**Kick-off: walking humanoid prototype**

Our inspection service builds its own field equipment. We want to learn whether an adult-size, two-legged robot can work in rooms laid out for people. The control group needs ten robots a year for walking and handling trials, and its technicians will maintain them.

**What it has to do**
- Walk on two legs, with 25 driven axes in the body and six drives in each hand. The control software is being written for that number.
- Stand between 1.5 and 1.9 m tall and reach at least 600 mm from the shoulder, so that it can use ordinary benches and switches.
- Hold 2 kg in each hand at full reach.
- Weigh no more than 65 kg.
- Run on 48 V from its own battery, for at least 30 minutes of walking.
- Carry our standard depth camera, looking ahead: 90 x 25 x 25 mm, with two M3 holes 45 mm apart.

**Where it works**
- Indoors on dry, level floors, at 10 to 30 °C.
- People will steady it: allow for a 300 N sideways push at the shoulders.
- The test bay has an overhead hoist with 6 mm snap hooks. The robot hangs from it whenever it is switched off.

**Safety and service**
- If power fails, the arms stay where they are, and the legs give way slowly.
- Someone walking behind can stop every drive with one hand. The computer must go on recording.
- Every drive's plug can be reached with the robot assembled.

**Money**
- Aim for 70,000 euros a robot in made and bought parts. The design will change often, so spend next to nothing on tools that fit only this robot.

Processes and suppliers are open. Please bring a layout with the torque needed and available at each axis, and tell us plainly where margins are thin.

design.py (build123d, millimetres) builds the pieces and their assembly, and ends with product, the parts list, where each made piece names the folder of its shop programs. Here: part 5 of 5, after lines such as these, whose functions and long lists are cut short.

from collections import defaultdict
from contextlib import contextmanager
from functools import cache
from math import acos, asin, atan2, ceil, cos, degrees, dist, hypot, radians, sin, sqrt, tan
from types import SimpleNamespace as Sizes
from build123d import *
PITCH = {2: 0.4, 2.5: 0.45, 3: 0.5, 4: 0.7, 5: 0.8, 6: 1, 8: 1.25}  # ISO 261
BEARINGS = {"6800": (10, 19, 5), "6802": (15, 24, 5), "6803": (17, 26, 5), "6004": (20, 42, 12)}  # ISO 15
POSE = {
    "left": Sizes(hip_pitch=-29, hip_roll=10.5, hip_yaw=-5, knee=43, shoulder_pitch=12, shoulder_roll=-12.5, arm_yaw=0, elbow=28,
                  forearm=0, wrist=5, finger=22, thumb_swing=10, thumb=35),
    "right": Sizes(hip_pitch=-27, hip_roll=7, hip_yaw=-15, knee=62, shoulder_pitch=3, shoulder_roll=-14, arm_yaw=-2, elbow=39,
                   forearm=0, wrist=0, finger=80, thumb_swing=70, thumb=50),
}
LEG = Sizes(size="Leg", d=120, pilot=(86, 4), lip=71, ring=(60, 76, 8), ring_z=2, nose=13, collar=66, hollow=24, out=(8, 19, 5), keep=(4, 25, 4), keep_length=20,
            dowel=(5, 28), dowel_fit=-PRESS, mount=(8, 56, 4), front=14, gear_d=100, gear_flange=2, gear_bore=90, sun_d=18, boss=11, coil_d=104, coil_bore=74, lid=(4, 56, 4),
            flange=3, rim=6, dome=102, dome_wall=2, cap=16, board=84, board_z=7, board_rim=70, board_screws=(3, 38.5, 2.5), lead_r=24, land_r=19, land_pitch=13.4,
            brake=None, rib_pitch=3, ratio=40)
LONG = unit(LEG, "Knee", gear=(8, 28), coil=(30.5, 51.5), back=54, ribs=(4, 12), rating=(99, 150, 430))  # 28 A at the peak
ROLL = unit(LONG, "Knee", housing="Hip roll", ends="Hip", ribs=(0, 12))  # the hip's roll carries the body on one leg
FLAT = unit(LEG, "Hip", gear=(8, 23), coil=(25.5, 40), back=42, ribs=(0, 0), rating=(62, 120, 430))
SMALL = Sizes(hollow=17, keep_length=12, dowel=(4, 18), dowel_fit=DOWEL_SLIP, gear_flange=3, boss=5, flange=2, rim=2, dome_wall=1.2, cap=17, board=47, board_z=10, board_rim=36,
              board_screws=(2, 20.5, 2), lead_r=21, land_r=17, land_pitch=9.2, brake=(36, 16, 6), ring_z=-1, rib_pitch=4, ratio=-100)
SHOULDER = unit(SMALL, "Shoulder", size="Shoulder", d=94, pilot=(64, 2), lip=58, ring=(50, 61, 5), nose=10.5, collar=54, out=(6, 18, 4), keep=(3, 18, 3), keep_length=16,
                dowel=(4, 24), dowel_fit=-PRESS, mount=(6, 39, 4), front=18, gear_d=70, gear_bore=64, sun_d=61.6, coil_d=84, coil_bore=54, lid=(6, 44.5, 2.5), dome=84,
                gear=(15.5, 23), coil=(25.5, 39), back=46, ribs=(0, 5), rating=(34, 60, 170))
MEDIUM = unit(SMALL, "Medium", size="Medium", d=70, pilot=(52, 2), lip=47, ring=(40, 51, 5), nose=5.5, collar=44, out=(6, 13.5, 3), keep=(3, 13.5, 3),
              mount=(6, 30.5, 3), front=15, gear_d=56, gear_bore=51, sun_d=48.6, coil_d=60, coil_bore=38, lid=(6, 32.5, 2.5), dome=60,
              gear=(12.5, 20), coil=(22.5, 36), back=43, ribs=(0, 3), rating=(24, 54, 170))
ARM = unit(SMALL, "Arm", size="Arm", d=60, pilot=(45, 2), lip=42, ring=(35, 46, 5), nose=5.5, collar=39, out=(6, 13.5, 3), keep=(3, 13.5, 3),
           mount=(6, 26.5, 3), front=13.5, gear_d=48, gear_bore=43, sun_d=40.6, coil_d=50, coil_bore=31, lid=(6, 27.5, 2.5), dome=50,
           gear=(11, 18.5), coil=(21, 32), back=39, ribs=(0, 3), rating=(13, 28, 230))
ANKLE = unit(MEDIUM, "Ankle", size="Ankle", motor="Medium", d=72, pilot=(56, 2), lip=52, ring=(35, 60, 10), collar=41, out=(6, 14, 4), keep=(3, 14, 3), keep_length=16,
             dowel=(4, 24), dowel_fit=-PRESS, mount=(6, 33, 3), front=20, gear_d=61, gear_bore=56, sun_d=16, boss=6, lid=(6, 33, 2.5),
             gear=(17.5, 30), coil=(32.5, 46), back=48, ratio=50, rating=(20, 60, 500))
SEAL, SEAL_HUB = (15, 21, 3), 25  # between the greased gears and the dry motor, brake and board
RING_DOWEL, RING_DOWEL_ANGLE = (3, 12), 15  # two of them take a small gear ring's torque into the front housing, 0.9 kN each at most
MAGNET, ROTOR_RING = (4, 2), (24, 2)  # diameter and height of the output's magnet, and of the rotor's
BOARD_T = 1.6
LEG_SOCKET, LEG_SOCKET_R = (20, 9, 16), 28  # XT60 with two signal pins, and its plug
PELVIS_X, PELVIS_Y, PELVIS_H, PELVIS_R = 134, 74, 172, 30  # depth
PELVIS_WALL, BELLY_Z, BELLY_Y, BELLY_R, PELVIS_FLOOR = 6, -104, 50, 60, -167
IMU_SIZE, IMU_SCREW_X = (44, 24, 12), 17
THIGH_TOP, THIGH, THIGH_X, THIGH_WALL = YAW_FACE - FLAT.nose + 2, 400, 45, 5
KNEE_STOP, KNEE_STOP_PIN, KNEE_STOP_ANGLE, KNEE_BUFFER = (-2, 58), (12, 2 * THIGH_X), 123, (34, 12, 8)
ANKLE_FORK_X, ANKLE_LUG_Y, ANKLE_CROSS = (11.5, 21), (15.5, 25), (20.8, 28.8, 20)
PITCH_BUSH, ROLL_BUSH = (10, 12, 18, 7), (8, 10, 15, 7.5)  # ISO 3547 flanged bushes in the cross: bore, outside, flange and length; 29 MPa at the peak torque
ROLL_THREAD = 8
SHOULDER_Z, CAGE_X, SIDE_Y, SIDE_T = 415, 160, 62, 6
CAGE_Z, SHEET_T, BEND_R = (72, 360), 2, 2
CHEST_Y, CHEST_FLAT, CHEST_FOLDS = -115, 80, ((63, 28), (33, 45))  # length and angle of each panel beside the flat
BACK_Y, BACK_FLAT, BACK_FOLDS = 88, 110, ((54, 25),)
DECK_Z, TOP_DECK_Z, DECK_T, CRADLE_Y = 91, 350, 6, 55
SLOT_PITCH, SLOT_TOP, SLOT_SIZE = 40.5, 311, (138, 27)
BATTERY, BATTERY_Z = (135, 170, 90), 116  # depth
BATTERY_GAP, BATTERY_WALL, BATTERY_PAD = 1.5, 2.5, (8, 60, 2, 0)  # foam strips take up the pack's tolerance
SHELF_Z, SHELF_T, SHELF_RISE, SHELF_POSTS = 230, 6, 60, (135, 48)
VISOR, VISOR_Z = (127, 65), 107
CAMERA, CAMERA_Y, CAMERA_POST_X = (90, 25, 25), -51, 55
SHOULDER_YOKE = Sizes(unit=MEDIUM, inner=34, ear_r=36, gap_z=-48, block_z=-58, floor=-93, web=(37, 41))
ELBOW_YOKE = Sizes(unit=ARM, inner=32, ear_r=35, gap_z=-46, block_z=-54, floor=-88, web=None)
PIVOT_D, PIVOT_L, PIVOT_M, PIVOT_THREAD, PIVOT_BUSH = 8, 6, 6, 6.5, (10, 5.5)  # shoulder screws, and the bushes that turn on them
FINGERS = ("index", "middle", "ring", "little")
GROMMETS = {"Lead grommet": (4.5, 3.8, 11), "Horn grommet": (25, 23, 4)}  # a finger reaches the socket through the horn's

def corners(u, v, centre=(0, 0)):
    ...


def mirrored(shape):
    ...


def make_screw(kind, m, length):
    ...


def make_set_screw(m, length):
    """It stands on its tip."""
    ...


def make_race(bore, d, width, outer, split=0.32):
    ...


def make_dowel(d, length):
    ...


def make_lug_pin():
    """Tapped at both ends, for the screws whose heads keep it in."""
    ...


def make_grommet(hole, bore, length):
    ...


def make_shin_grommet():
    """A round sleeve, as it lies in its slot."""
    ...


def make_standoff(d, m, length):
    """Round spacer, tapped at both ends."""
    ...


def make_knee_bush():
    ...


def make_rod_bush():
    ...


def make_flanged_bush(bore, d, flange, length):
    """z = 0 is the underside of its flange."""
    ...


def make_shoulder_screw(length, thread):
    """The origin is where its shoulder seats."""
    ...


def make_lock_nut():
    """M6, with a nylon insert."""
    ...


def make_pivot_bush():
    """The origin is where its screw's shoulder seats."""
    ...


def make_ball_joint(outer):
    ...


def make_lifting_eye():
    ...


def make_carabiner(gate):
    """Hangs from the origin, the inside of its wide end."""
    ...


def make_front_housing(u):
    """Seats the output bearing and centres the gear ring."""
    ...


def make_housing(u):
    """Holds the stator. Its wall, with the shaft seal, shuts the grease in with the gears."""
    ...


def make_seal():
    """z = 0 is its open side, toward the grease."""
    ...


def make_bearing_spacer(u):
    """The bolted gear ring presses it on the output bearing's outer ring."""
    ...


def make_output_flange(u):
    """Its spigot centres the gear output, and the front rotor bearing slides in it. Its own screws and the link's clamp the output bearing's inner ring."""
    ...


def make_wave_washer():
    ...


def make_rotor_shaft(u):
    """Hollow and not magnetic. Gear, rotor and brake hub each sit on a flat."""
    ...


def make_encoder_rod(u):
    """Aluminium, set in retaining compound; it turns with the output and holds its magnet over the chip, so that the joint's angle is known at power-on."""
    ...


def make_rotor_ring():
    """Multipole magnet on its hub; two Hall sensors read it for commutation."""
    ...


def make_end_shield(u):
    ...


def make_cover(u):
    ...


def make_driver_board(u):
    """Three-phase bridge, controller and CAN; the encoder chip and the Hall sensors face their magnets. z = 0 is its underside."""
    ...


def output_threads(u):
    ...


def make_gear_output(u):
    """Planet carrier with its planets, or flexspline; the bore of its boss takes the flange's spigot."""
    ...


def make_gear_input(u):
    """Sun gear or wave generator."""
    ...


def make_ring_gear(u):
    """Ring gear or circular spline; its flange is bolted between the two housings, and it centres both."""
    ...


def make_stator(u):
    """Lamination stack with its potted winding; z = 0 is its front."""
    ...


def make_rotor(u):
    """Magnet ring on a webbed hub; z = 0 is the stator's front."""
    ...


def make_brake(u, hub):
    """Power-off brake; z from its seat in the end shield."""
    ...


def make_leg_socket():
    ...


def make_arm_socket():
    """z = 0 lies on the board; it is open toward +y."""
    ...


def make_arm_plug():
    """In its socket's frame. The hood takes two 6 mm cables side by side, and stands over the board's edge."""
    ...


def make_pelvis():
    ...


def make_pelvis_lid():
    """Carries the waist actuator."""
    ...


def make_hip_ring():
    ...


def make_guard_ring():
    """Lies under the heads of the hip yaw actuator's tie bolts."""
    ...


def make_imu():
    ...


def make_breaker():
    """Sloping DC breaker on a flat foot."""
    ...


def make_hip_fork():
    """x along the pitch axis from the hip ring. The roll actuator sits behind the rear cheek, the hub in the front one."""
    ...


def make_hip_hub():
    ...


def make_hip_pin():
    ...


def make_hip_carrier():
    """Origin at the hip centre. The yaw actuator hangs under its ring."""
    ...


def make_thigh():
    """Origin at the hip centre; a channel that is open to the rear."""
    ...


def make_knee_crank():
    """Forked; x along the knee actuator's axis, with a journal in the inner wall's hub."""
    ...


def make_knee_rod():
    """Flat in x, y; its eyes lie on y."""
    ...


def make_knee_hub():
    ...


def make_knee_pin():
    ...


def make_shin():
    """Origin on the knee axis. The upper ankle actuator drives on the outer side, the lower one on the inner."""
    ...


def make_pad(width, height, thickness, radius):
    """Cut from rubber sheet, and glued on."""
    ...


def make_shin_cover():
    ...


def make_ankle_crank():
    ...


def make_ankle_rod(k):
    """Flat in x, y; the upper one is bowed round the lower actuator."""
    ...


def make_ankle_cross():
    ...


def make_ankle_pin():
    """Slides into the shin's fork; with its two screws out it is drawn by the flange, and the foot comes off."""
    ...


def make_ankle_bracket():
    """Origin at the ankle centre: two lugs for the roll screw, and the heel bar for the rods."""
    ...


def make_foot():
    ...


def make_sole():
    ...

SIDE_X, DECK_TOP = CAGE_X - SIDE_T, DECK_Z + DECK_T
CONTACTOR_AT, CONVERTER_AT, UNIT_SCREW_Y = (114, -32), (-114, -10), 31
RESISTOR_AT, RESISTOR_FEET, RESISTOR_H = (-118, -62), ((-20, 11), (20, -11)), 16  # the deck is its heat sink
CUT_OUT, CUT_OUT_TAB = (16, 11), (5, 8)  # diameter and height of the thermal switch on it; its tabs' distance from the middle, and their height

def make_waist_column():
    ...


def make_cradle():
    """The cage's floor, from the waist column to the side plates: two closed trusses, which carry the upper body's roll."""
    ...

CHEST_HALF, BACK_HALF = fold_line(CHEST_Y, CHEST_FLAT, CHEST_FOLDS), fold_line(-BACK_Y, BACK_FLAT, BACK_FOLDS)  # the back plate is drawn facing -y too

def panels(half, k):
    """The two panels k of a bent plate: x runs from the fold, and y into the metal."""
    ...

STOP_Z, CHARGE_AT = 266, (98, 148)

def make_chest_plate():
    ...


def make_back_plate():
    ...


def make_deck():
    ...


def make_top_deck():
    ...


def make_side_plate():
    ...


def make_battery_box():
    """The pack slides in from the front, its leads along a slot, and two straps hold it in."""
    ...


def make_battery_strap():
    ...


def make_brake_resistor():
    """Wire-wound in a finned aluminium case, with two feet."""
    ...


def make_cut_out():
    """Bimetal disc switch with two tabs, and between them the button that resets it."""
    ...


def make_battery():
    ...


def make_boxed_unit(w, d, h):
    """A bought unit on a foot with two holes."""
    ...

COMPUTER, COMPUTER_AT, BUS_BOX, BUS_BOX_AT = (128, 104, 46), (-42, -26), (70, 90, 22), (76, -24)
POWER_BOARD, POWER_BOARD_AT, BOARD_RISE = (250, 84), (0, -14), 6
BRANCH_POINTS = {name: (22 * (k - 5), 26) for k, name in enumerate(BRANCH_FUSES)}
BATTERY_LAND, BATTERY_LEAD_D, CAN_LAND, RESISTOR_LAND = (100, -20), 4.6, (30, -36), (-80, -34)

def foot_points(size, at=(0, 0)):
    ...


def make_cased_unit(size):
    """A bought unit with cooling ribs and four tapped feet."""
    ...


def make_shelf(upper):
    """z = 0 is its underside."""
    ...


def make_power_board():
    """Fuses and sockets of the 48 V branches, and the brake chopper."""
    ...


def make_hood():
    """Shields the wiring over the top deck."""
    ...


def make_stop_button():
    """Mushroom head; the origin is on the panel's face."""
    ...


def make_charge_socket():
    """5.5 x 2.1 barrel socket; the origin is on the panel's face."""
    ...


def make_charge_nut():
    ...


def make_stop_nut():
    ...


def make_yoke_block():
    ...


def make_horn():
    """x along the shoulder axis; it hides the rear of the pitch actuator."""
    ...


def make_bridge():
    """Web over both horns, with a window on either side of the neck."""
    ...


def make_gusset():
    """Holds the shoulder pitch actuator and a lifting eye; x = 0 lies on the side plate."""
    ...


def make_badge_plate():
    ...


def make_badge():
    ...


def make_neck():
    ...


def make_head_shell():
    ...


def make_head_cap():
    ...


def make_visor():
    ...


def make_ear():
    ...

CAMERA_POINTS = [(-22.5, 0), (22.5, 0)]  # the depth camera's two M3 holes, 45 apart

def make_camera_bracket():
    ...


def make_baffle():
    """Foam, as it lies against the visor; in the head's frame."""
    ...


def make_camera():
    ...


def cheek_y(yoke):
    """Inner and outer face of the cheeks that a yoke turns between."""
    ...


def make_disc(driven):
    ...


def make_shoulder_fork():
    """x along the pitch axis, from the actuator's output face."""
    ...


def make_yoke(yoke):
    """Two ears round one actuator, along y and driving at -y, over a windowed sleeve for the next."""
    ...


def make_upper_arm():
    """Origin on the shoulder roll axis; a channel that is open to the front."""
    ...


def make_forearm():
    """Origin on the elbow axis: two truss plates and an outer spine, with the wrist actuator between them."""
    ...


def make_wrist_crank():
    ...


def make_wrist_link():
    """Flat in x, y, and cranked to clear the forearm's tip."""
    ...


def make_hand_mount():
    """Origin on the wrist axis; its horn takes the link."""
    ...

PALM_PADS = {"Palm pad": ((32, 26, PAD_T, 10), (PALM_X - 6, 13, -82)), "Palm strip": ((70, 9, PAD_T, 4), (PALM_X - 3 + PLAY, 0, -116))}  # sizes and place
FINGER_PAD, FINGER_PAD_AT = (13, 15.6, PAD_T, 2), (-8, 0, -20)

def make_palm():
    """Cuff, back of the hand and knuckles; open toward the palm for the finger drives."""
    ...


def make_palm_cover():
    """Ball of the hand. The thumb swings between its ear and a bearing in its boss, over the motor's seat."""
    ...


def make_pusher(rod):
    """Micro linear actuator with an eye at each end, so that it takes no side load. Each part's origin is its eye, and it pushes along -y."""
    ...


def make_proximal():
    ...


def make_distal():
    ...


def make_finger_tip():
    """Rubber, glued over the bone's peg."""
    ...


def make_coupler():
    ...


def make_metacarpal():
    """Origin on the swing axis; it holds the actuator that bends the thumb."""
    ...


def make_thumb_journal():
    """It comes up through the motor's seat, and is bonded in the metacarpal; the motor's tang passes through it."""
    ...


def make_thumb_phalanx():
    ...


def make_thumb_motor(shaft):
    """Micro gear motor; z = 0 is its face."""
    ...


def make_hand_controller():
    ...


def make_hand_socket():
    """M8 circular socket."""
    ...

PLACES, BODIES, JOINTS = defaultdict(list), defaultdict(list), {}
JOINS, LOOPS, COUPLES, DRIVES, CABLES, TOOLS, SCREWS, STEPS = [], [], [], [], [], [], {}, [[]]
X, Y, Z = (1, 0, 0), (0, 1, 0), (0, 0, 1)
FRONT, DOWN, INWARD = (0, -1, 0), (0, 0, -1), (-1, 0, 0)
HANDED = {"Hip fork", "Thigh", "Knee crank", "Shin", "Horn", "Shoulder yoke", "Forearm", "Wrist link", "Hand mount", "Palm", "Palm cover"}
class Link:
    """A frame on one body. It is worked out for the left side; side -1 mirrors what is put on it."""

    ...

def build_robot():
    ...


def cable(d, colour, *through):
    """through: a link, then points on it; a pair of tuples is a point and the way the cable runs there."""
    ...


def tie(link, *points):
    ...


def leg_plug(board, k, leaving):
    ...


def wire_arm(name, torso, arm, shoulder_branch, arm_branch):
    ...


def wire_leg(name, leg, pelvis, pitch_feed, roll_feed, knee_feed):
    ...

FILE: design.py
def wire_robot(pelvis, torso, head, waist, legs, arms):
    side = lambda link, s: Link(link.body, link.frame, s)
    lower, board = SHELF_Z + SHELF_T, SHELF_Z + 2 * SHELF_T + SHELF_RISE + BOARD_RISE + BOARD_T
    branch = lambda name: [((BRANCH_POINTS[name][0], BRANCH_POINTS[name][1] + POWER_BOARD_AT[1], board + LEG_SOCKET[2]), Z)]
    shaft = lambda x, y, *levels: [(x, y, z) for z in levels]  # through the windows of shelves and deck
    on_board = lambda x, y: (x + POWER_BOARD_AT[0], y + POWER_BOARD_AT[1], board)
    contactor, converter = (lambda x, y: (CONTACTOR_AT[0] + x, CONTACTOR_AT[1] + y, DECK_TOP + 58)), (lambda x, y: (CONVERTER_AT[0] + x, CONVERTER_AT[1] + y, DECK_TOP + 30))
    tab = lambda s: (RESISTOR_AT[0] + s * CUT_OUT_TAB[0], RESISTOR_AT[1], DECK_TOP + RESISTOR_H + CUT_OUT[1] + CUT_OUT_TAB[1])
    cable(7, "red", torso, (-BATTERY[0] / 2, -72, 178), (-92, -74, 174), (-104, -52, 160), (-102, -10, 152), (-100, 30, 146), *shaft(-98, 64, 115, 80), (-88, 90, 50), pelvis, (-100, 122, 28), (-132, 104, 20),
          (-130, 55, 24), (-114, 5, 28), ((-112, -29, 28), FRONT))
    cable(7, "red", pelvis, ((-106, -65, 32), FRONT), (-88, -92, 18), (-56, -88, 20), (-30, -62, 24), (45, -50, 24), torso, (92, 0, 30), (100, 22, 60), *shaft(102, 26, 94, 140), (106, 2, 182), contactor(-10, 8))
    cable(7, "red", torso, contactor(10, 8), (124, 5, 190), *shaft(112, 69, 222, 262, 304), (128, 36, 336), (122, -16, 338), on_board(*BATTERY_LAND))
    cable(7, "black", torso, (-BATTERY[0] / 2, 10, 178), (-98, 30, 186), *shaft(-112, 69, 222, 262, 304), (-128, 36, 336), (-122, -16, 338), on_board(-BATTERY_LAND[0], BATTERY_LAND[1]))
    cable(5, "red", torso, on_board(*RESISTOR_LAND), (-80, -36, 342), (-77, 30, 344), *shaft(-84, 68, 304, 233, 150), (-84, 44, 116), (-80, -20, 114), (-78, -48, 110),
          ((RESISTOR_AT[0] + 25, RESISTOR_AT[1], DECK_TOP + 8), INWARD))
    fuse = (98, -8, 176), (93, 22, 173)
    cable(4, "red", torso, contactor(-10, -8), (100, -28, 172), fuse[0])
    cable(10, "black", torso, *fuse)
    cable(4, "red", torso, fuse[1], (90, 36, 190), (78, 26, 214), (50, 16, 218), (-50, 16, 218), (-84, 14, 214), (-120, 4, 170), converter(-10, 10))
    cable(4, "black", torso, (-BATTERY[0] / 2, -10, 160), (-98, -14, 160), converter(-10, -10))
    cable(4, "red", torso, converter(10, 10), (-100, 25, 165), *shaft(-104, 60, 215, 238), (-92, 46, 256), (-85, COMPUTER_AT[1] + COMPUTER[1] / 2, 256))
    cable(4, "black", torso, converter(10, -10), (-92, 20, 168), *shaft(-97, 59, 215, 238), (-86, 46, 246), (-75, COMPUTER_AT[1] + COMPUTER[1] / 2, 248))
    cable(3, "black", torso, contactor(0, -14), (110, -46, 182), (80, -40, 214), (50, -36, 217), (-50, -36, 217), (-82, -38, 214), (-110, -56, 184), (tab(1), DOWN))
    cable(3, "black", torso, (tab(-1), Z), (-121, -42, 152), (converter(0, -10), DOWN))
    for colour, s in (("red", 1.5), ("black", -1.5)):
        x, z = -CHARGE_AT[0], CHARGE_AT[1] + s
        cable(2, colour, torso, (x, BACK_Y - 13, z), (x + 2, 55, z), (-82, 30, z), (-BATTERY[0] / 2, 24, z))
    cable(3, "black", torso, converter(0, 10), (-112, 32, 165), *shaft(-104, 70, 218, 240), (-80, 68, 268), (-30, 58, STOP_Z), (-10, BACK_Y - 32, STOP_Z))
    cable(3, "black", torso, (10, BACK_Y - 32, STOP_Z), (30, 60, STOP_Z), (80, 74, 268), *shaft(112, 58, 244, 220), (118, 10, 172), contactor(0, 14))
    cable(4, "black", torso, (15, COMPUTER_AT[1] + COMPUTER[1] / 2, lower + 12), (26, 44, lower + 12), (46, 42, lower + 12), (54, BUS_BOX_AT[1] + BUS_BOX[1] / 2, lower + 10))
    cable(4, "black", torso, (66, -50, lower + BUS_BOX[2]), (46, -62, 280), (34, -74, 299), (30, -68, 322), on_board(*CAN_LAND))
    cable(4, "black", torso, (-20, COMPUTER_AT[1] + COMPUTER[1] / 2, lower + 28), (-20, 40, 280), (-16, 42, 320), (-6, 52, 385), (0, 34, SHOULDER_Z + 20), *shaft(0, 16, SHOULDER_Z + 46, SHOULDER_Z + 75),
          head, (0, 8, 30), (18, -35, 70), (30, CAMERA_Y - 12, VISOR_Z - CAMERA[2] / 2))

    def down(name, x, y, bulge, out=0):
        """From the power board down the cage's left corner, to the loop in which the waist turns."""
        start = BRANCH_POINTS[name][0]
        return (torso, *branch(name), (0.7 * start + 0.3 * x, 30, 350), (0.15 * start + 0.85 * x, y - 6, 338), *shaft(x, y, 299, 233, 160, 94, 72), (bulge - 10, 90 + out, 46),
                pelvis, (bulge + 4, 106 + out, 10))

    wire_leg("left", legs["left"], pelvis, [*down("left hip pitch", 104, 69, 146), (108, 118, -18)], [*down("left hip roll", 88, 69, 130, 12), (96, 136, -22)],
             [*down("left knee", 88, 60, 150, 14), (152, 134, -26)])
    wire_leg("right", legs["right"], side(pelvis, -1), [*down("right hip pitch", 96, 69, 118), (70, 116, -8), (0, 120, -14)],
             [*down("right hip roll", 80.5, 69, 104, 10), (60, 128, -10), (-10, 134, -20)], [*down("right knee", 80.5, 60, 94), (50, 106, 0), (-30, 108, -4), (-110, 124, -22)])
    cable(6, "red", *down("waist", 96, 60, 134), (98, 108, -8), (62, 84, -28), (44, 60, -60), (18, 34, -88), (2, 28, -82), *leg_plug(waist, 1, False))
    for colour, (dx, dy), bulge in zip(("yellow", "green", "blue", "white"), corners(0.7, 0.7), (158, 162, 176, 184)):  # the inertial unit's supply and CAN pair
        cable(1.2, colour, torso, (95 + dx, BUS_BOX_AT[1] + BUS_BOX[1] / 2, lower + 10 + dy), (100 + dx, 44, lower + 12 + dy), *shaft(104 + dx, 60 + dy, 230, 160, 94, 72), (bulge - 18, 86, 40),
              pelvis, (bulge, 104, -14), (100, 112 + dx, -90 + dy), (20 + dx, 72, -140 + dy), (dx, 34, -157 + dy), (dx, IMU_SIZE[1] / 2, PELVIS_FLOOR + 6 + dy))
    for name, s in (("left", 1), ("right", -1)):
        wire_arm(name, side(torso, s), arms[name], branch("left shoulder"), branch("left arm"))
    # Ties: in front of the battery, on the breaker's lead, round the cradle's sill, in the chest plate's end holes and round the left side plate's rear post
    face, (top, bottom) = CHEST_Y - 2.6, (SLOT_TOP - 2.5 * SLOT_PITCH + 8, SLOT_TOP - 4.5 * SLOT_PITCH - 9)
    for x in (-28, 36):
        tie(torso, (x, face, top - 2), (x, face + 1.2, 165), (x, face + 1.2, bottom + 2), (x, face + 8, bottom - 3))
    for s in (1, -1):
        tie(torso, (s * 82, face, 170), (s * 60, face + 1.2, 170), (0, face + 1.2, 170))
    tie(pelvis, (-77, -83, 8), (-77, -PELVIS_Y - 1.4, -4), (-77, -PELVIS_Y - 1.4, -20), (-77, -PELVIS_Y + 8, -26))
    tie(torso, (-58, -CRADLE_Y + 2, 62), (-58, -CRADLE_Y - 0.6, 55), (-58, -CRADLE_Y - 0.6, 50))
    for end, hole, s in ((CAGE_Z[0], 106, 1), (CAGE_Z[1], 331, -1)):
        tie(torso * panels(CHEST_HALF, 2)[0][1], (18.5, -2, hole - s * 6), (18.5, -1.4, hole - s * 14), (18.5, -1.4, end), (18.5, 4, end - s * 4))
    for z in (150, 216):
        tie(torso, (CAGE_X + 3, 62, z), (CAGE_X + 1.6, 49, z), (SIDE_X - 4, 43, z))


# ================================================================ parts list
FRAME, STRONG, SHEET, NYLON = "aluminium 6061-T6", "aluminium 7075-T6", "aluminium 5052-H32", "PA12"
SILVER, BLACK = "aluminium", "#18191c anodised"
UNITS = (LONG, FLAT, SHOULDER, MEDIUM, ARM, ANKLE)
BEARING_GRAMS = {"Leg": 100, "Shoulder": 32, "Medium": 27, "Arm": 24, "Ankle": 130}
# as they are sold, with the grams of stator and rotor
MOTORS = {"Knee": ("104x21, 48 V, 2.7 N m", 430, 130), "Hip": ("104x14.5, 48 V, 1.7 N m", 320, 95), "Shoulder": ("84x13, 48 V, 0.8 N m", 210, 55),
          "Medium": ("60x13, 48 V, 0.45 N m", 125, 35), "Arm": ("50x11, 48 V, 0.2 N m", 70, 18)}
# with the grams of ring, output and input
GEARS = {"Knee": ("two-stage planetary gearbox 40:1, 100 mm, 100 N m steady, 150 peak", 285, 260, 10),
         "Hip": ("two-stage planetary gearbox 40:1, 100 mm, 65 N m steady, 120 peak", 227, 190, 6),
         "Shoulder": ("ultra-flat strain wave reducer size 25, 100:1, 47 N m steady, 110 peak", 108, 62, 70),
         "Medium": ("ultra-flat strain wave reducer size 20, 100:1, 28 N m steady, 57 peak", 56, 34, 40),
         "Arm": ("ultra-flat strain wave reducer size 17, 100:1, 16 N m steady, 37 peak", 45, 26, 29),
         "Ankle": ("compound planetary gearbox 50:1, 61 mm, 20 N m steady, 60 peak", 73, 107, 8)}


def parts_list():
    pieces = {}

    def made(material, finish, *names, folder=None):
        for name in names:
            for full in [f"{name} left", f"{name} right"] if name in HANDED else [name]:
                pieces[full] = {"folder": folder or full.lower().replace(" ", "_"), "material": material, "finish": finish}

    def bought(name, sold_as, finish=None, grams=None, material=None, **more):
        pieces[name] = {"bought": sold_as, **{k: v for k, v in dict(finish=finish, grams=grams, material=material).items() if v}, **more}

    def female(m, *runs):
        return [{"male": False, "d": m, "pitch": PITCH[m], "from": list(a), "to": list(b)} for a, b in runs]

    made(FRAME, SILVER, "Pelvis", "Pelvis lid", "Hip ring", "Guard ring", "Hip fork", "Hip hub", "Knee hub", "Foot", "Waist column", "Cradle", "Deck", "Top deck", "Side plate",
         "Yoke block", "Horn", "Bridge", "Gusset", "Neck", "Drive disc", "Idler disc", "Shoulder fork", "Shoulder yoke", "Elbow yoke", "Upper arm", "Forearm")
    made(STRONG, SILVER, "Hip carrier", "Thigh", "Knee crank", "Knee rod", "Shin", "Ankle crank", "Upper ankle rod", "Lower ankle rod", "Ankle cross", "Ankle bracket",
         "Wrist crank", "Wrist link", "Hand mount")
    made(SHEET, SILVER, "Chest plate", "Back plate", "Badge plate", "Shin cover", "Camera bracket")
    made(FRAME, "polished aluminium", "Ear disc")
    made("stainless steel 303", "stainless steel", "Hip pin", "Thumb journal")
    made("alloy steel 42CrMo4", "nickel", "Knee pin", "Ankle pin")
    made("stainless steel 304", "stainless steel", "Coupler")
    made("rubber", "black rubber", "Sole", "Knee buffer", "Finger tip", "Finger pad", *PALM_PADS)
    made(NYLON, "black paint", "Head shell", "Head cap")
    made(NYLON, "#66788a plastic", "Battery box", "Lower shelf", "Upper shelf", "Hood")
    made(NYLON, "white plastic", "Palm", "Proximal", "Distal", "Thumb phalanx")
    made(NYLON, "#1c1d21 plastic", "Palm cover", "Metacarpal")
    made("resin", "#24588f clear", "Visor")  # its tint passes the camera's infrared
    made("resin", "#d8b820 plastic", "Badge")
    made("FR4", "green plastic", "Leg driver board", "Arm driver board", "Power board")
    made(FRAME, SILVER, "Knee cover", folder="leg_cover")
    made(FRAME, BLACK, "Hip cover", folder="leg_cover")
    made(FRAME, BLACK, "Hip roll housing", folder="knee_housing")
    for u in UNITS:
        (motor, stator, rotor), (gears, ring, output, sun), race = MOTORS[u.motor], GEARS[u.name], BEARING_GRAMS[u.size]
        planetary, leg = u.ratio > 0, u.size == "Leg"
        made(STRONG, SILVER, f"{u.size} output flange")
        made(FRAME, SILVER, f"{u.size} bearing spacer")
        made(FRAME, SILVER if leg else BLACK, f"{u.size} end shield")
        made("stainless steel 303", "stainless steel", f"{u.name} rotor shaft")
        made(FRAME, BLACK, f"{u.name} encoder rod", *[f"{u.ends} cover"] * (not leg))
        made(FRAME, SILVER if u is LONG else BLACK, f"{u.ends} front housing", f"{u.housing} housing")
        for part in ("outer", "inner"):
            bought(f"{u.size} output bearing {part} ring", "sealed crossed-roller bearing {}x{}x{}".format(*u.ring), "steel", round(race * (0.57 if part == "outer" else 0.43)))
        bought(f"{u.motor} stator", f"frameless brushless motor {motor}", "copper", stator)
        bought(f"{u.motor} rotor", f"frameless brushless motor {motor}", "steel", rotor)
        bought(f"{u.name} {'ring gear' if planetary else 'circular spline'}", gears, "steel" if u is LONG else "blackened steel", ring)
        bought(f"{u.name} {'planet carrier' if planetary else 'flexspline'}", gears, "steel", output, threads=output_threads(u))
        bought(f"{u.name} {'sun gear' if planetary else 'wave generator'}", gears, "steel", sun)
    for name in BEARINGS:
        for part in ("outer", "inner"):
            bought(f"Bearing {name} {part} ring", f"BEARING {name}")
    # Machine screws are class 10.9 and set with thread locker; the output faces that they clamp are wetted with retaining compound
    for name, (kind, m, length) in SCREWS.items():
        bought(name, {"Cap": "ISO4762 M", "Button": "ISO7380 M", "Countersunk": "ISO10642 M", "Tapping": "TAPPING "}[kind] + f"{m}x{length}", "zinc steel")
    for name in PLACES:
        if name.startswith("Dowel"):
            bought(name, "ISO2338 " + name.split()[1])
        elif name.startswith(("Hardened pin", "Knurled pin")):
            d, length = map(float, name.split()[2].split("x"))
            bought(name, name.lower() + (", ISO 8734" if name.startswith("Hardened") else ", stainless"), "steel", round(d * d * length / 162, 1))
    bought("Hardened pin 10x28", "hardened pin 10x28, M6 both ends", "steel", 13.5, threads=female(6, ((0, 0, 0), (0, 0, 9)), ((0, 0, 28), (0, 0, 19))))
    bought("Set screw M4x6", "cup-point set screw M4x6, ISO 4029", "blackened steel", 0.4, threads=[{"male": True, "d": 4, "pitch": PITCH[4], "from": [0, 0, 0], "to": [0, 0, 6]}])
    bought("Shin grommet", "rubber sleeve 17x15x44", "black rubber", material="rubber")
    for name, (hole, bore, length) in GROMMETS.items():
        bought(name, f"rubber sleeve {hole}x{bore}x{length}", "black rubber", material="rubber")
    bought("Encoder magnet 4", "NdFeB encoder magnet {}x{}, magnetised across its diameter".format(*MAGNET), "nickel", 0.2)
    bought("Rotor encoder ring", "multipole encoder ring {}x10x{} on an aluminium hub, with the motor's poles".format(*ROTOR_RING), "dark grey plastic", 2.5)
    bought("Shaft seal", "radial lip seal {}x{}x{}, NBR".format(*SEAL), "black rubber", 0.8, "rubber")
    bought("Wave washer", "preload wave washer for a 19 mm bearing, 1.5 free, 20 N", "steel", 0.2, "spring steel", flexible=True)
    bought("Brake", "permanent-magnet power-off brake 36 mm, 48 V, 0.5 N m", "blackened steel", 34.5)
    bought("Brake hub", "permanent-magnet power-off brake 36 mm, 48 V, 0.5 N m", "steel", 3.5)
    bought("Leg socket", "XT60 socket with two signal pins and keyed plug, 30 A steady, 60 A peak", "black plastic", 7)
    for name, grams in (("Arm socket", 2), ("Arm plug", 3)):
        bought(name, "XT30 right-angle socket with two signal pins, and keyed plug with splice hood, 15 A steady, 30 A peak", "black plastic", grams)
    bought("Knee bush", "flanged plain bush 12x14x13", "bronze", 5, "phosphor bronze")
    bought("Rod bush", "PTFE-lined bronze bush 10x12x13, 140 MPa", "bronze", 3.8, "phosphor bronze")
    for part, grams in (("outer", 5), ("inner", 11)):
        bought(f"Ball joint {part} ring", "PTFE-lined spherical plain bearing 8x19x16, grooved for staking, wide inner ring with 13 mm faces", "steel", grams)
    pieces["Ball joint outer ring"]["set"] = True
    for name, (bore, d, _, length), grams in (("Ankle pitch bush", PITCH_BUSH, 3), ("Ankle roll bush", ROLL_BUSH, 2.4)):
        bought(name, f"PTFE-lined flanged bush {bore}x{d}x{length}, ISO 3547, 140 MPa", "bronze", grams, "phosphor bronze")
    bought("Ankle roll nut", "ISO7040 M6")
    bought("Wrist bush", "PTFE-lined bronze bush 8x10x5.5, 140 MPa", "bronze", 1.2, "phosphor bronze")
    for name, length, thread, grams in (("Pivot screw", PIVOT_L, PIVOT_THREAD, 6.5), ("Ankle roll screw", 2 * ANKLE_LUG_Y[1], ROLL_THREAD, 24)):
        bought(name, f"low-head shoulder screw {PIVOT_D}x{length}, M{PIVOT_M}, hardened and ground", "stainless steel", grams,
               threads=[{"male": True, "d": PIVOT_M, "pitch": PITCH[PIVOT_M], "from": [0, 0, 0], "to": [0, 0, -thread]}])
    bought("Lifting eye", "lifting eye bolt M8, 140 kg, with an 18 mm collar", "zinc steel", 50, threads=[{"male": True, "d": 8, "pitch": PITCH[8], "from": [0, 0, 0], "to": [0, 0, -13]}])
    bought("Carabiner", "snap hook 6x60 for the safety tether", "zinc steel", 24)
    bought("Carabiner gate", "snap hook 6x60 for the safety tether", "zinc steel", 8)
    for name, (d, m, length) in SPACERS.items():
        bought(name, f"round spacer {d}x{length}, M{m} both ends", SILVER, d * d * length / 500, FRAME, threads=female(m, ((0, 0, 0), (0, 0, 12)), ((0, 0, length), (0, 0, length - 12))))
    for name, finish, grams in (("Finger actuator", "dark grey plastic", 20), ("Finger actuator rod", "steel", 3)):
        bought(name, "micro linear actuator with two eyes, 12 V 0.6 A, 13 mm stroke, 100 N steady, 150 stalled", finish, grams)
    bought("Thumb motor", "micro gear motor 12 V 0.7 A, 1000:1, with encoder and two-flat output", "steel", 12)
    bought("Thumb motor shaft", "micro gear motor 12 V 0.7 A, 1000:1, with encoder and two-flat output", "steel", 1.4)
    bought("Hand controller", "six-channel actuator controller, CAN, 48 V in, 12 V 5 A out", "green plastic", 8)
    bought("Hand socket", "M8 four-way panel socket with plug", "steel", 6)
    bought("Battery", "lithium-ion pack 13S4P, 48 V 12 Ah, 80 A peak, with BMS, thermistor, fuse, plugged leads and charge lead", "#1f5fe0 plastic", 2700)
    bought("Battery pad", "self-adhesive foam strip 8x60x2", "black rubber", 0.2, "foam")
    bought("Battery strap", "hook-and-loop strap 10x700", "black rubber", 6, "fabric", flexible=True)
    for name, finish, grams in (("Brake resistor", "blackened steel", 35), ("Thermal cut-out", "black plastic", 5)):
        bought(name, "aluminium-clad resistor 3.3 ohms, 50 W steady, 500 J a pulse, with leads and a 90 C thermal cut-out that is reset by hand", finish, grams)
    bought("Main breaker", "DC circuit breaker 63 A 80 V", "black plastic", 180)
    bought("Contactor", "DC contactor 100 A with precharge, 12 V coil", "black plastic", 190)
    bought("Converter", "DC converter 48 V to 12 V 10 A", "black plastic", 150)
    for name, size, sold_as, grams in (("Computer", COMPUTER, "embedded computer 12 V 45 W with fan and radio", 650), ("CAN interface", BUS_BOX, "six-channel USB CAN interface 5 V", 110)):
        bought(name, sold_as, "dark grey paint", grams, threads=female(3, *(((x, y, 0), (x, y, 7)) for x, y in foot_points(size))))
    bought("Inertial unit", "nine-axis inertial unit 5 V, CAN", SILVER, 30, threads=female(3, *(((s * IMU_SCREW_X, 0, 0), (s * IMU_SCREW_X, 0, 6)) for s in (1, -1))))
    bought("Depth camera", "stereo depth camera, USB 5 V", "dark grey paint", 72, threads=female(3, *(((x, y, 0), (x, y, -5)) for x, y in CAMERA_POINTS)))
    bought("Camera baffle", "black foam sleeve 23x19x16", "black rubber", 0.3, "foam")
    bought("Stop button", "22 mm emergency stop switch, latching, 24 V 3 A", "red plastic", 45, threads=[{"male": True, "d": 22, "pitch": 1, "from": [0, 0, 0], "to": [0, 0, -14]}])
    bought("Charge socket", "JACK 5.5x2.1")
    bought("Charge socket nut", "ISO4035 M8x1")
    bought("Stop button nut", "M22x1 ring nut", "black plastic", 3, threads=[{"male": False, "d": 22, "pitch": 1, "from": [0, 0, 0], "to": [0, 0, -5]}])
    return pieces


def show():
    left, right = POSE["left"], POSE["right"]
    stride = lambda swing, stance, lift: {f"{swing} hip pitch": -lift, f"{swing} knee": lift, f"{swing} ankle pitch": 10, f"{swing} hip roll": -3,
                                          f"{stance} hip pitch": 0, f"{stance} knee": 0, f"{stance} ankle pitch": 0, f"{stance} hip roll": 0,
                                          f"{swing} shoulder pitch": 15, f"{stance} shoulder pitch": -25}
    fingers = lambda side, angle: {f"{side} {finger} finger": angle for finger in FINGERS}
    rest = {drive["joint"]: 0 for drive in DRIVES}
    moves = [rest | stride("right", "left", 30), stride("left", "right", 40),
             {**stride("right", "left", 0), "right ankle pitch": 0, "right hip roll": -6, "right hip yaw": 15, "right ankle roll": 6, "waist": 25, "left shoulder pitch": -70,
              "left shoulder roll": -30, "left elbow": 100 - left.elbow, **fingers("left", -left.finger), **fingers("right", 10 - right.finger)},
             {"waist": -25, "left arm yaw": 35, "left forearm roll": 60, "left wrist": -30, "right elbow": 45, "right forearm roll": -45},
             {"left arm yaw": -15, "left wrist": 25, **fingers("left", 40), "left thumb swing": -left.thumb_swing, "left thumb": -left.thumb}, rest]
    return [{"move": move, "seconds": 1.1} for move in moves]


SPACERS = {"Thigh brace": (8, 4, 2 * (THIGH_X - THIGH_WALL)), "Arm brace": (5, 3, 2 * cheek_y(ELBOW_YOKE)[0]), "Shelf post": (8, 4, SHELF_RISE)}


def copies(piece, shape):
    return [at * shape for at in PLACES[piece]]


if __name__ == "__main__":
    build_robot()
    assembly = Compound(children=[
        *copies("Pelvis", make_pelvis()),  # Pelvis
        *copies("Hip ring", make_hip_ring()),  # Hip ring
        *copies("Knee front housing", make_front_housing(LONG)),  # Knee front housing
        *copies("Leg output flange", make_output_flange(LEG)),  # Leg output flange
        *copies("Leg bearing spacer", make_bearing_spacer(FLAT)),  # Leg bearing spacer
        *copies("Knee rotor shaft", make_rotor_shaft(LONG)),  # Knee rotor shaft
        *copies("Knee housing", make_housing(LONG)),  # Knee housing
        *copies("Leg end shield", make_end_shield(LEG)),  # Leg end shield
        *copies("Knee encoder rod", make_encoder_rod(LONG)),  # Knee encoder rod
        *copies("Leg driver board", make_driver_board(LEG)),  # Leg driver board
        *copies("Knee cover", make_cover(LEG)),  # Knee cover
        *copies("Hip fork left", make_hip_fork()),  # Hip fork left
        *copies("Hip carrier", make_hip_carrier()),  # Hip carrier
        *copies("Hip front housing", make_front_housing(FLAT)),  # Hip front housing
        *copies("Hip rotor shaft", make_rotor_shaft(FLAT)),  # Hip rotor shaft
        *copies("Hip housing", make_housing(FLAT)),  # Hip housing
        *copies("Hip encoder rod", make_encoder_rod(FLAT)),  # Hip encoder rod
        *copies("Hip cover", make_cover(LEG)),  # Hip cover
        *copies("Guard ring", make_guard_ring()),  # Guard ring
        *copies("Thigh left", make_thigh()),  # Thigh left
        *copies("Knee rod", make_knee_rod()),  # Knee rod
        *copies("Knee crank left", make_knee_crank()),  # Knee crank left
        *copies("Knee hub", make_knee_hub()),  # Knee hub
        *copies("Shin left", make_shin()),  # Shin left
        *copies("Knee buffer", make_pad(*KNEE_BUFFER, 1)),  # Knee buffer
        *copies("Ankle bracket", make_ankle_bracket()),  # Ankle bracket
        *copies("Foot", make_foot()),  # Foot
        *copies("Sole", make_sole()),  # Sole
        *copies("Ankle cross", make_ankle_cross()),  # Ankle cross
        *copies("Ankle pin", make_ankle_pin()),  # Ankle pin
        *copies("Medium front housing", make_front_housing(MEDIUM)),  # Medium front housing
        *copies("Medium output flange", make_output_flange(MEDIUM)),  # Medium output flange
        *copies("Medium bearing spacer", make_bearing_spacer(MEDIUM)),  # Medium bearing spacer
        *copies("Ankle front housing", make_front_housing(ANKLE)),  # Ankle front housing
        *copies("Ankle output flange", make_output_flange(ANKLE)),  # Ankle output flange
        *copies("Ankle bearing spacer", make_bearing_spacer(ANKLE)),  # Ankle bearing spacer
        *copies("Ankle end shield", make_end_shield(ANKLE)),  # Ankle end shield
        *copies("Ankle cover", make_cover(ANKLE)),  # Ankle cover
        *copies("Ankle rotor shaft", make_rotor_shaft(ANKLE)),  # Ankle rotor shaft
        *copies("Ankle housing", make_housing(ANKLE)),  # Ankle housing
        *copies("Medium end shield", make_end_shield(MEDIUM)),  # Medium end shield
        *copies("Ankle encoder rod", make_encoder_rod(ANKLE)),  # Ankle encoder rod
        *copies("Arm driver board", make_driver_board(SMALL)),  # Arm driver board
        *copies("Medium cover", make_cover(MEDIUM)),  # Medium cover
        *copies("Ankle crank", make_ankle_crank()),  # Ankle crank
        *copies("Upper ankle rod", make_ankle_rod(0)),  # Upper ankle rod
        *copies("Lower ankle rod", make_ankle_rod(1)),  # Lower ankle rod
        *copies("Shin cover", make_shin_cover()),  # Shin cover
        *copies("Knee pin", make_knee_pin()),  # Knee pin
        *copies("Hip roll housing", make_housing(ROLL)),  # Hip roll housing
        *copies("Hip hub", make_hip_hub()),  # Hip hub
        *copies("Hip pin", make_hip_pin()),  # Hip pin
        *copies("Hip fork right", mirrored(make_hip_fork())),  # Hip fork right
        *copies("Thigh right", mirrored(make_thigh())),  # Thigh right
        *copies("Knee crank right", mirrored(make_knee_crank())),  # Knee crank right
        *copies("Shin right", mirrored(make_shin())),  # Shin right
        *copies("Pelvis lid", make_pelvis_lid()),  # Pelvis lid
        *copies("Cradle", make_cradle()),  # Cradle
        *copies("Waist column", make_waist_column()),  # Waist column
        *copies("Deck", make_deck()),  # Deck
        *copies("Battery box", make_battery_box()),  # Battery box
        *copies("Side plate", make_side_plate()),  # Side plate
        *copies("Lower shelf", make_shelf(False)),  # Lower shelf
        *copies("Upper shelf", make_shelf(True)),  # Upper shelf
        *copies("Power board", make_power_board()),  # Power board
        *copies("Top deck", make_top_deck()),  # Top deck
        *copies("Hood", make_hood()),  # Hood
        *copies("Yoke block", make_yoke_block()),  # Yoke block
        *copies("Horn left", make_horn()),  # Horn left
        *copies("Horn right", mirrored(make_horn())),  # Horn right
        *copies("Bridge", make_bridge()),  # Bridge
        *copies("Gusset", make_gusset()),  # Gusset
        *copies("Shoulder front housing", make_front_housing(SHOULDER)),  # Shoulder front housing
        *copies("Shoulder output flange", make_output_flange(SHOULDER)),  # Shoulder output flange
        *copies("Shoulder bearing spacer", make_bearing_spacer(SHOULDER)),  # Shoulder bearing spacer
        *copies("Shoulder rotor shaft", make_rotor_shaft(SHOULDER)),  # Shoulder rotor shaft
        *copies("Shoulder housing", make_housing(SHOULDER)),  # Shoulder housing
        *copies("Shoulder end shield", make_end_shield(SHOULDER)),  # Shoulder end shield
        *copies("Shoulder encoder rod", make_encoder_rod(SHOULDER)),  # Shoulder encoder rod
        *copies("Shoulder cover", make_cover(SHOULDER)),  # Shoulder cover
        *copies("Shoulder fork", make_shoulder_fork()),  # Shoulder fork
        *copies("Shoulder yoke left", make_yoke(SHOULDER_YOKE)),  # Shoulder yoke left
        *copies("Arm front housing", make_front_housing(ARM)),  # Arm front housing
        *copies("Arm output flange", make_output_flange(ARM)),  # Arm output flange
        *copies("Arm bearing spacer", make_bearing_spacer(ARM)),  # Arm bearing spacer
        *copies("Arm rotor shaft", make_rotor_shaft(ARM)),  # Arm rotor shaft
        *copies("Arm housing", make_housing(ARM)),  # Arm housing
        *copies("Arm end shield", make_end_shield(ARM)),  # Arm end shield
        *copies("Arm encoder rod", make_encoder_rod(ARM)),  # Arm encoder rod
        *copies("Arm cover", make_cover(ARM)),  # Arm cover
        *copies("Medium rotor shaft", make_rotor_shaft(MEDIUM)),  # Medium rotor shaft
        *copies("Medium housing", make_housing(MEDIUM)),  # Medium housing
        *copies("Medium encoder rod", make_encoder_rod(MEDIUM)),  # Medium encoder rod
        *copies("Upper arm", make_upper_arm()),  # Upper arm
        *copies("Elbow yoke", make_yoke(ELBOW_YOKE)),  # Elbow yoke
        *copies("Forearm left", make_forearm()),  # Forearm left
        *copies("Wrist crank", make_wrist_crank()),  # Wrist crank
        *copies("Palm left", make_palm()),  # Palm left
        *copies("Proximal", make_proximal()),  # Proximal
        *copies("Distal", make_distal()),  # Distal
        *copies("Finger tip", make_finger_tip()),  # Finger tip
        *copies("Coupler", make_coupler()),  # Coupler
        *copies("Finger pad", make_pad(*FINGER_PAD)),  # Finger pad
        *copies("Palm cover left", make_palm_cover()),  # Palm cover left
        *copies("Palm pad", make_pad(*PALM_PADS["Palm pad"][0])),  # Palm pad
        *copies("Palm strip", make_pad(*PALM_PADS["Palm strip"][0])),  # Palm strip
        *copies("Metacarpal", make_metacarpal()),  # Metacarpal
        *copies("Thumb journal", make_thumb_journal()),  # Thumb journal
        *copies("Thumb phalanx", make_thumb_phalanx()),  # Thumb phalanx
        *copies("Hand mount left", make_hand_mount()),  # Hand mount left
        *copies("Wrist link left", make_wrist_link()),  # Wrist link left
        *copies("Drive disc", make_disc(True)),  # Drive disc
        *copies("Idler disc", make_disc(False)),  # Idler disc
        *copies("Shoulder yoke right", mirrored(make_yoke(SHOULDER_YOKE))),  # Shoulder yoke right
        *copies("Forearm right", mirrored(make_forearm())),  # Forearm right
        *copies("Palm right", mirrored(make_palm())),  # Palm right
        *copies("Palm cover right", mirrored(make_palm_cover())),  # Palm cover right

        *copies("Hand mount right", mirrored(make_hand_mount())),  # Hand mount right
        *copies("Wrist link right", mirrored(make_wrist_link())),  # Wrist link right
        *copies("Neck", make_neck()),  # Neck
        *copies("Head shell", make_head_shell()),  # Head shell
        *copies("Visor", make_visor()),  # Visor
        *copies("Ear disc", make_ear()),  # Ear disc
        *copies("Camera bracket", make_camera_bracket()),  # Camera bracket
        *copies("Head cap", make_head_cap()),  # Head cap
        *copies("Badge plate", make_badge_plate()),  # Badge plate
        *copies("Badge", make_badge()),  # Badge
        *copies("Back plate", make_back_plate()),  # Back plate
        *copies("Chest plate", make_chest_plate()),  # Chest plate
        *copies("Inertial unit", make_imu()),  # Inertial unit
        *copies("Leg output bearing outer ring", make_race(*LEG.ring, True, 0.45)),  # Leg output bearing outer ring
        *copies("Leg output bearing inner ring", make_race(*LEG.ring, False, 0.45)),  # Leg output bearing inner ring
        *copies("Dowel 5x28", make_dowel(5, 28)),  # Dowel 5x28
        *copies("Wave washer", make_wave_washer()),  # Wave washer
        *copies("Bearing 6800 outer ring", make_race(*BEARINGS["6800"], True)),  # Bearing 6800 outer ring
        *copies("Bearing 6800 inner ring", make_race(*BEARINGS["6800"], False)),  # Bearing 6800 inner ring
        *copies("Knee planet carrier", make_gear_output(LONG)),  # Knee planet carrier
        *copies("Knee ring gear", make_ring_gear(LONG)),  # Knee ring gear
        *copies("Knee sun gear", make_gear_input(LONG)),  # Knee sun gear
        *copies("Shaft seal", make_seal()),  # Shaft seal
        *copies("Knee stator", make_stator(LONG)),  # Knee stator
        *copies("Knee rotor", make_rotor(LONG)),  # Knee rotor
        *copies("Rotor encoder ring", make_rotor_ring()),  # Rotor encoder ring
        *copies("Encoder magnet 4", make_dowel(*MAGNET)),  # Encoder magnet 4
        *copies("Leg socket", make_leg_socket()),  # Leg socket
        *copies("Hip planet carrier", make_gear_output(FLAT)),  # Hip planet carrier
        *copies("Hip ring gear", make_ring_gear(FLAT)),  # Hip ring gear
        *copies("Hip sun gear", make_gear_input(FLAT)),  # Hip sun gear
        *copies("Hip stator", make_stator(FLAT)),  # Hip stator
        *copies("Hip rotor", make_rotor(FLAT)),  # Hip rotor
        *copies("Rod bush", make_rod_bush()),  # Rod bush
        *copies("Hardened pin 10x32", make_dowel(10, 32)),  # Hardened pin 10x32
        *copies("Set screw M4x6", make_set_screw(4, 6)),  # Set screw M4x6
        *copies("Bearing 6004 outer ring", make_race(*BEARINGS["6004"], True)),  # Bearing 6004 outer ring
        *copies("Bearing 6004 inner ring", make_race(*BEARINGS["6004"], False)),  # Bearing 6004 inner ring
        *copies("Thigh brace", make_standoff(*SPACERS["Thigh brace"])),  # Thigh brace
        *copies("Hardened pin 12x90", make_dowel(*KNEE_STOP_PIN)),  # Hardened pin 12x90
        *copies("Shin grommet", make_shin_grommet()),  # Shin grommet
        *copies("Knee bush", make_knee_bush()),  # Knee bush
        *copies("Ankle pitch bush", make_flanged_bush(*PITCH_BUSH)),  # Ankle pitch bush
        *copies("Ankle roll bush", make_flanged_bush(*ROLL_BUSH)),  # Ankle roll bush
        *copies("Ankle roll screw", make_shoulder_screw(2 * ANKLE_LUG_Y[1], ROLL_THREAD)),  # Ankle roll screw
        *copies("Ankle roll nut", make_lock_nut()),  # Ankle roll nut
        *copies("Medium output bearing outer ring", make_race(*MEDIUM.ring, True, 0.45)),  # Medium output bearing outer ring
        *copies("Medium output bearing inner ring", make_race(*MEDIUM.ring, False, 0.45)),  # Medium output bearing inner ring
        *copies("Dowel 4x18", make_dowel(4, 18)),  # Dowel 4x18
        *copies("Ankle planet carrier", make_gear_output(ANKLE)),  # Ankle planet carrier
        *copies("Ankle ring gear", make_ring_gear(ANKLE)),  # Ankle ring gear
        *copies("Ankle sun gear", make_gear_input(ANKLE)),  # Ankle sun gear
        *copies("Medium stator", make_stator(MEDIUM)),  # Medium stator
        *copies("Medium rotor", make_rotor(MEDIUM)),  # Medium rotor
        *copies("Lead grommet", make_grommet(*GROMMETS["Lead grommet"])),  # Lead grommet
        *copies("Arm socket", make_arm_socket()),  # Arm socket
        *copies("Arm plug", make_arm_plug()),  # Arm plug
        *copies("Dowel 3x12", make_dowel(*RING_DOWEL)),  # Dowel 3x12
        *copies("Ankle output bearing outer ring", make_race(*ANKLE.ring, True, 0.45)),  # Ankle output bearing outer ring
        *copies("Ankle output bearing inner ring", make_race(*ANKLE.ring, False, 0.45)),  # Ankle output bearing inner ring
        *copies("Ball joint outer ring", make_ball_joint(True)),  # Ball joint outer ring
        *copies("Ball joint inner ring", make_ball_joint(False)),  # Ball joint inner ring
        *copies("Hardened pin 10x28", make_lug_pin()),  # Hardened pin 10x28
        *copies("Bearing 6803 outer ring", make_race(*BEARINGS["6803"], True)),  # Bearing 6803 outer ring
        *copies("Bearing 6803 inner ring", make_race(*BEARINGS["6803"], False)),  # Bearing 6803 inner ring
        *copies("Main breaker", make_breaker()),  # Main breaker
        *copies("Dowel 4x10", make_dowel(4, 10)),  # Dowel 4x10
        *copies("Battery pad", make_pad(*BATTERY_PAD)),  # Battery pad
        *copies("Contactor", make_boxed_unit(44, 44, 58)),  # Contactor
        *copies("Converter", make_boxed_unit(46, 48, 30)),  # Converter
        *copies("Brake resistor", make_brake_resistor()),  # Brake resistor
        *copies("Thermal cut-out", make_cut_out()),  # Thermal cut-out
        *copies("Battery", make_battery()),  # Battery
        *copies("Battery strap", make_battery_strap()),  # Battery strap
        *copies("Computer", make_cased_unit(COMPUTER)),  # Computer
        *copies("CAN interface", make_cased_unit(BUS_BOX)),  # CAN interface
        *copies("Shelf post", make_standoff(*SPACERS["Shelf post"])),  # Shelf post
        *copies("Horn grommet", make_grommet(*GROMMETS["Horn grommet"])),  # Horn grommet
        *copies("Shoulder output bearing outer ring", make_race(*SHOULDER.ring, True, 0.45)),  # Shoulder output bearing outer ring
        *copies("Shoulder output bearing inner ring", make_race(*SHOULDER.ring, False, 0.45)),  # Shoulder output bearing inner ring
        *copies("Dowel 4x24", make_dowel(4, 24)),  # Dowel 4x24
        *copies("Shoulder flexspline", make_gear_output(SHOULDER)),  # Shoulder flexspline
        *copies("Shoulder circular spline", make_ring_gear(SHOULDER)),  # Shoulder circular spline
        *copies("Shoulder wave generator", make_gear_input(SHOULDER)),  # Shoulder wave generator
        *copies("Shoulder stator", make_stator(SHOULDER)),  # Shoulder stator
        *copies("Shoulder rotor", make_rotor(SHOULDER)),  # Shoulder rotor
        *copies("Brake hub", make_brake(SMALL, True)),  # Brake hub
        *copies("Brake", make_brake(SMALL, False)),  # Brake
        *copies("Lifting eye", make_lifting_eye()),  # Lifting eye
        *copies("Carabiner", make_carabiner(False)),  # Carabiner
        *copies("Carabiner gate", make_carabiner(True)),  # Carabiner gate
        *copies("Arm output bearing outer ring", make_race(*ARM.ring, True, 0.45)),  # Arm output bearing outer ring
        *copies("Arm output bearing inner ring", make_race(*ARM.ring, False, 0.45)),  # Arm output bearing inner ring
        *copies("Arm flexspline", make_gear_output(ARM)),  # Arm flexspline
        *copies("Arm circular spline", make_ring_gear(ARM)),  # Arm circular spline
        *copies("Arm wave generator", make_gear_input(ARM)),  # Arm wave generator
        *copies("Arm stator", make_stator(ARM)),  # Arm stator
        *copies("Arm rotor", make_rotor(ARM)),  # Arm rotor
        *copies("Bearing 6802 outer ring", make_race(*BEARINGS["6802"], True)),  # Bearing 6802 outer ring
        *copies("Bearing 6802 inner ring", make_race(*BEARINGS["6802"], False)),  # Bearing 6802 inner ring
        *copies("Medium flexspline", make_gear_output(MEDIUM)),  # Medium flexspline
        *copies("Medium circular spline", make_ring_gear(MEDIUM)),  # Medium circular spline
        *copies("Medium wave generator", make_gear_input(MEDIUM)),  # Medium wave generator
        *copies("Arm brace", make_standoff(*SPACERS["Arm brace"])),  # Arm brace
        *copies("Wrist bush", make_pivot_bush()),  # Wrist bush
        *copies("Hand socket", make_hand_socket()),  # Hand socket
        *copies("Hand controller", make_hand_controller()),  # Hand controller
        *copies("Finger actuator", make_pusher(False)),  # Finger actuator
        *copies("Finger actuator rod", make_pusher(True)),  # Finger actuator rod
        *copies("Knurled pin 2.5x16", make_dowel(2.5, 16)),  # Knurled pin 2.5x16
        *copies("Knurled pin 2.5x8", make_dowel(2.5, 8)),  # Knurled pin 2.5x8
        *copies("Knurled pin 3x16", make_dowel(3, 16)),  # Knurled pin 3x16
        *copies("Knurled pin 3x80", make_dowel(3, 80)),  # Knurled pin 3x80
        *copies("Knurled pin 2.5x80", make_dowel(2.5, 80)),  # Knurled pin 2.5x80
        *copies("Knurled pin 3x20", make_dowel(3, 20)),  # Knurled pin 3x20
        *copies("Thumb motor", make_thumb_motor(False)),  # Thumb motor
        *copies("Thumb motor shaft", make_thumb_motor(True)),  # Thumb motor shaft
        *copies("Knurled pin 3x10", make_dowel(3, 10)),  # Knurled pin 3x10
        *copies("Pivot screw", make_shoulder_screw(PIVOT_L, PIVOT_THREAD)),  # Pivot screw
        *copies("Depth camera", make_camera()),  # Depth camera
        *copies("Camera baffle", make_baffle()),  # Camera baffle
        *copies("Stop button", make_stop_button()),  # Stop button
        *copies("Stop button nut", make_stop_nut()),  # Stop button nut
        *copies("Charge socket", make_charge_socket()),  # Charge socket
        *copies("Charge socket nut", make_charge_nut()),  # Charge socket nut
        *copies("Button screw M3x10", make_screw("Button", 3, 10)),  # Button screw M3x10
        *copies("Button screw M3x12", make_screw("Button", 3, 12)),  # Button screw M3x12
        *copies("Button screw M3x6", make_screw("Button", 3, 6)),  # Button screw M3x6
        *copies("Button screw M3x8", make_screw("Button", 3, 8)),  # Button screw M3x8
        *copies("Button screw M4x10", make_screw("Button", 4, 10)),  # Button screw M4x10
        *copies("Button screw M4x16", make_screw("Button", 4, 16)),  # Button screw M4x16
        *copies("Button screw M4x8", make_screw("Button", 4, 8)),  # Button screw M4x8
        *copies("Button screw M6x8", make_screw("Button", 6, 8)),  # Button screw M6x8
        *copies("Button screw M8x25", make_screw("Button", 8, 25)),  # Button screw M8x25
        *copies("Cap screw M2.5x35", make_screw("Cap", 2.5, 35)),  # Cap screw M2.5x35
        *copies("Cap screw M2.5x40", make_screw("Cap", 2.5, 40)),  # Cap screw M2.5x40
        *copies("Cap screw M2.5x6", make_screw("Cap", 2.5, 6)),  # Cap screw M2.5x6
        *copies("Cap screw M2x6", make_screw("Cap", 2, 6)),  # Cap screw M2x6
        *copies("Cap screw M3x12", make_screw("Cap", 3, 12)),  # Cap screw M3x12
        *copies("Cap screw M3x16", make_screw("Cap", 3, 16)),  # Cap screw M3x16
        *copies("Cap screw M3x25", make_screw("Cap", 3, 25)),  # Cap screw M3x25
        *copies("Cap screw M3x30", make_screw("Cap", 3, 30)),  # Cap screw M3x30
        *copies("Cap screw M4x10", make_screw("Cap", 4, 10)),  # Cap screw M4x10
        *copies("Cap screw M4x12", make_screw("Cap", 4, 12)),  # Cap screw M4x12
        *copies("Cap screw M4x20", make_screw("Cap", 4, 20)),  # Cap screw M4x20
        *copies("Cap screw M4x25", make_screw("Cap", 4, 25)),  # Cap screw M4x25
        *copies("Cap screw M4x30", make_screw("Cap", 4, 30)),  # Cap screw M4x30
        *copies("Cap screw M4x40", make_screw("Cap", 4, 40)),  # Cap screw M4x40
        *copies("Cap screw M4x45", make_screw("Cap", 4, 45)),  # Cap screw M4x45
        *copies("Cap screw M4x55", make_screw("Cap", 4, 55)),  # Cap screw M4x55
        *copies("Cap screw M4x65", make_screw("Cap", 4, 65)),  # Cap screw M4x65
        *copies("Cap screw M5x12", make_screw("Cap", 5, 12)),  # Cap screw M5x12
        *copies("Cap screw M5x16", make_screw("Cap", 5, 16)),  # Cap screw M5x16
        *copies("Cap screw M5x30", make_screw("Cap", 5, 30)),  # Cap screw M5x30
        *copies("Cap screw M5x35", make_screw("Cap", 5, 35)),  # Cap screw M5x35
        *copies("Cap screw M5x40", make_screw("Cap", 5, 40)),  # Cap screw M5x40
        *copies("Countersunk screw M3x10", make_screw("Countersunk", 3, 10)),  # Countersunk screw M3x10
        *copies("Countersunk screw M3x12", make_screw("Countersunk", 3, 12)),  # Countersunk screw M3x12
        *copies("Countersunk screw M3x20", make_screw("Countersunk", 3, 20)),  # Countersunk screw M3x20
        *copies("Countersunk screw M3x6", make_screw("Countersunk", 3, 6)),  # Countersunk screw M3x6
        *copies("Countersunk screw M3x8", make_screw("Countersunk", 3, 8)),  # Countersunk screw M3x8
        *copies("Countersunk screw M4x12", make_screw("Countersunk", 4, 12)),  # Countersunk screw M4x12
        *copies("Countersunk screw M4x16", make_screw("Countersunk", 4, 16)),  # Countersunk screw M4x16
        *copies("Countersunk screw M5x12", make_screw("Countersunk", 5, 12)),  # Countersunk screw M5x12
        *copies("Tapping screw 2.2x9.5", make_screw("Tapping", 2.2, 9.5)),  # Tapping screw 2.2x9.5
        *copies("Tapping screw 2.9x13", make_screw("Tapping", 2.9, 13)),  # Tapping screw 2.9x13
        *copies("Tapping screw 2.9x16", make_screw("Tapping", 2.9, 16)),  # Tapping screw 2.9x16
        *copies("Tapping screw 2.9x9.5", make_screw("Tapping", 2.9, 9.5)),  # Tapping screw 2.9x9.5
    ])

    product = {
        "name": "EIR humanoid robot prototype",
        "yearly": 10,
        "pieces": parts_list(),
        "bodies": {"pelvis": BODIES["pelvis"], **BODIES},
        "joins": JOINS,
        "joints": list(JOINTS.values()),
        "loops": LOOPS,
        "couples": COUPLES,
        "drives": DRIVES,
        "tools": TOOLS,
        "balances": True,  # the legs have no brakes: switched off, it hangs by its lifting eyes
        # Rails: 48 V from the battery (the computer holds all drives together under its 80 A peak), through breaker (63 A), contactor and power board, to eleven
        # branches with plugged 80 V blade fuses; 12 V 10 A from the converter (fused 5 A behind the breaker) for computer, stop button and contactor coil; 5 V from
        # the computer's USB for camera, CAN interface and inertial unit. The charge socket takes 54.6 V 3 A to the battery's management board.
        # Branches, with the amperes that their drives take at full speed, at rated and at peak torque. Their XT60 plugs bear 30 A steady and 60 peak:
        #   hip pitch: 18 and 28, fuse 30; one leg driver board (30 A peak)
        #   hip roll, and from its second socket hip yaw: 29 and 50, fuse 30; leg driver boards
        #   knee (leg driver board), and from its second socket, behind a 15 A fuse, both ankles (arm driver boards, 12 A peak): 27 and 52, fuse 30
        #   waist: 11 and 22, fuse 15; one leg driver board
        #   shoulder pitch and roll: 6 and 11, fuse 10; arm driver boards
        #   arm yaw, elbow, forearm roll, wrist (arm driver boards) and, behind a 2 A fuse, the hand controller (1.4 A; 12 V to its six actuators): 8 and 16, fuse 10
        # Power cores, ETFE-insulated, by the fuse ahead of them: 30 A, 2.5 mm2 in the 7 mm cables; 15 A, 1.5 mm2 in the 6 mm cables and as 2.6 mm single leads;
        # 10 A, 0.75 mm2 in the 5 mm cables; 2 A, 0.34 and 0.14 mm2 in the hand's 4 and 2.5 mm leads and its 4 A socket.
        # Arm and ankle leads are spliced in the hood of an XT30 plug (15 A steady, 30 peak), so its contacts carry only their own board's 12 A; a loom comes off whole.
        # Braking energy that the battery doesn't take goes to the brake resistor: the power board's chopper, fed by the bus itself, switches it in from 56.5 V (17 A).
        # It has a 5 A fuse, which opens within half a second if the chopper sticks, and its thermal cut-out lies in the contactor's coil circuit.
        # Each board drives its motor's three leads and its brake. Its encoder chip reads the magnet on the output's rod, so each joint's angle is absolute from
        # power-on; two Hall sensors read the rotor's ring for commutation. The stop button lies in the contactor's coil circuit and cuts all drives.
        # When the bus falls, a leg's driver brakes by shorting its winding, and opens it just enough to feed itself: the knees sink on to their stops at 0.5 rad/s.
        # A branch's cable has four cores (48 V, return and a CAN pair; two branches make one bus, with 120 ohms at each far end), and a finger's leads carry its
        # position too
        # In the frame's windows the cables wear braided sleeves and are tied to the edge
        "cables": CABLES,
        "order": STEPS[0],
        "show": show(),
        "spec": {"grams": 50000, "volts": 48},
    }
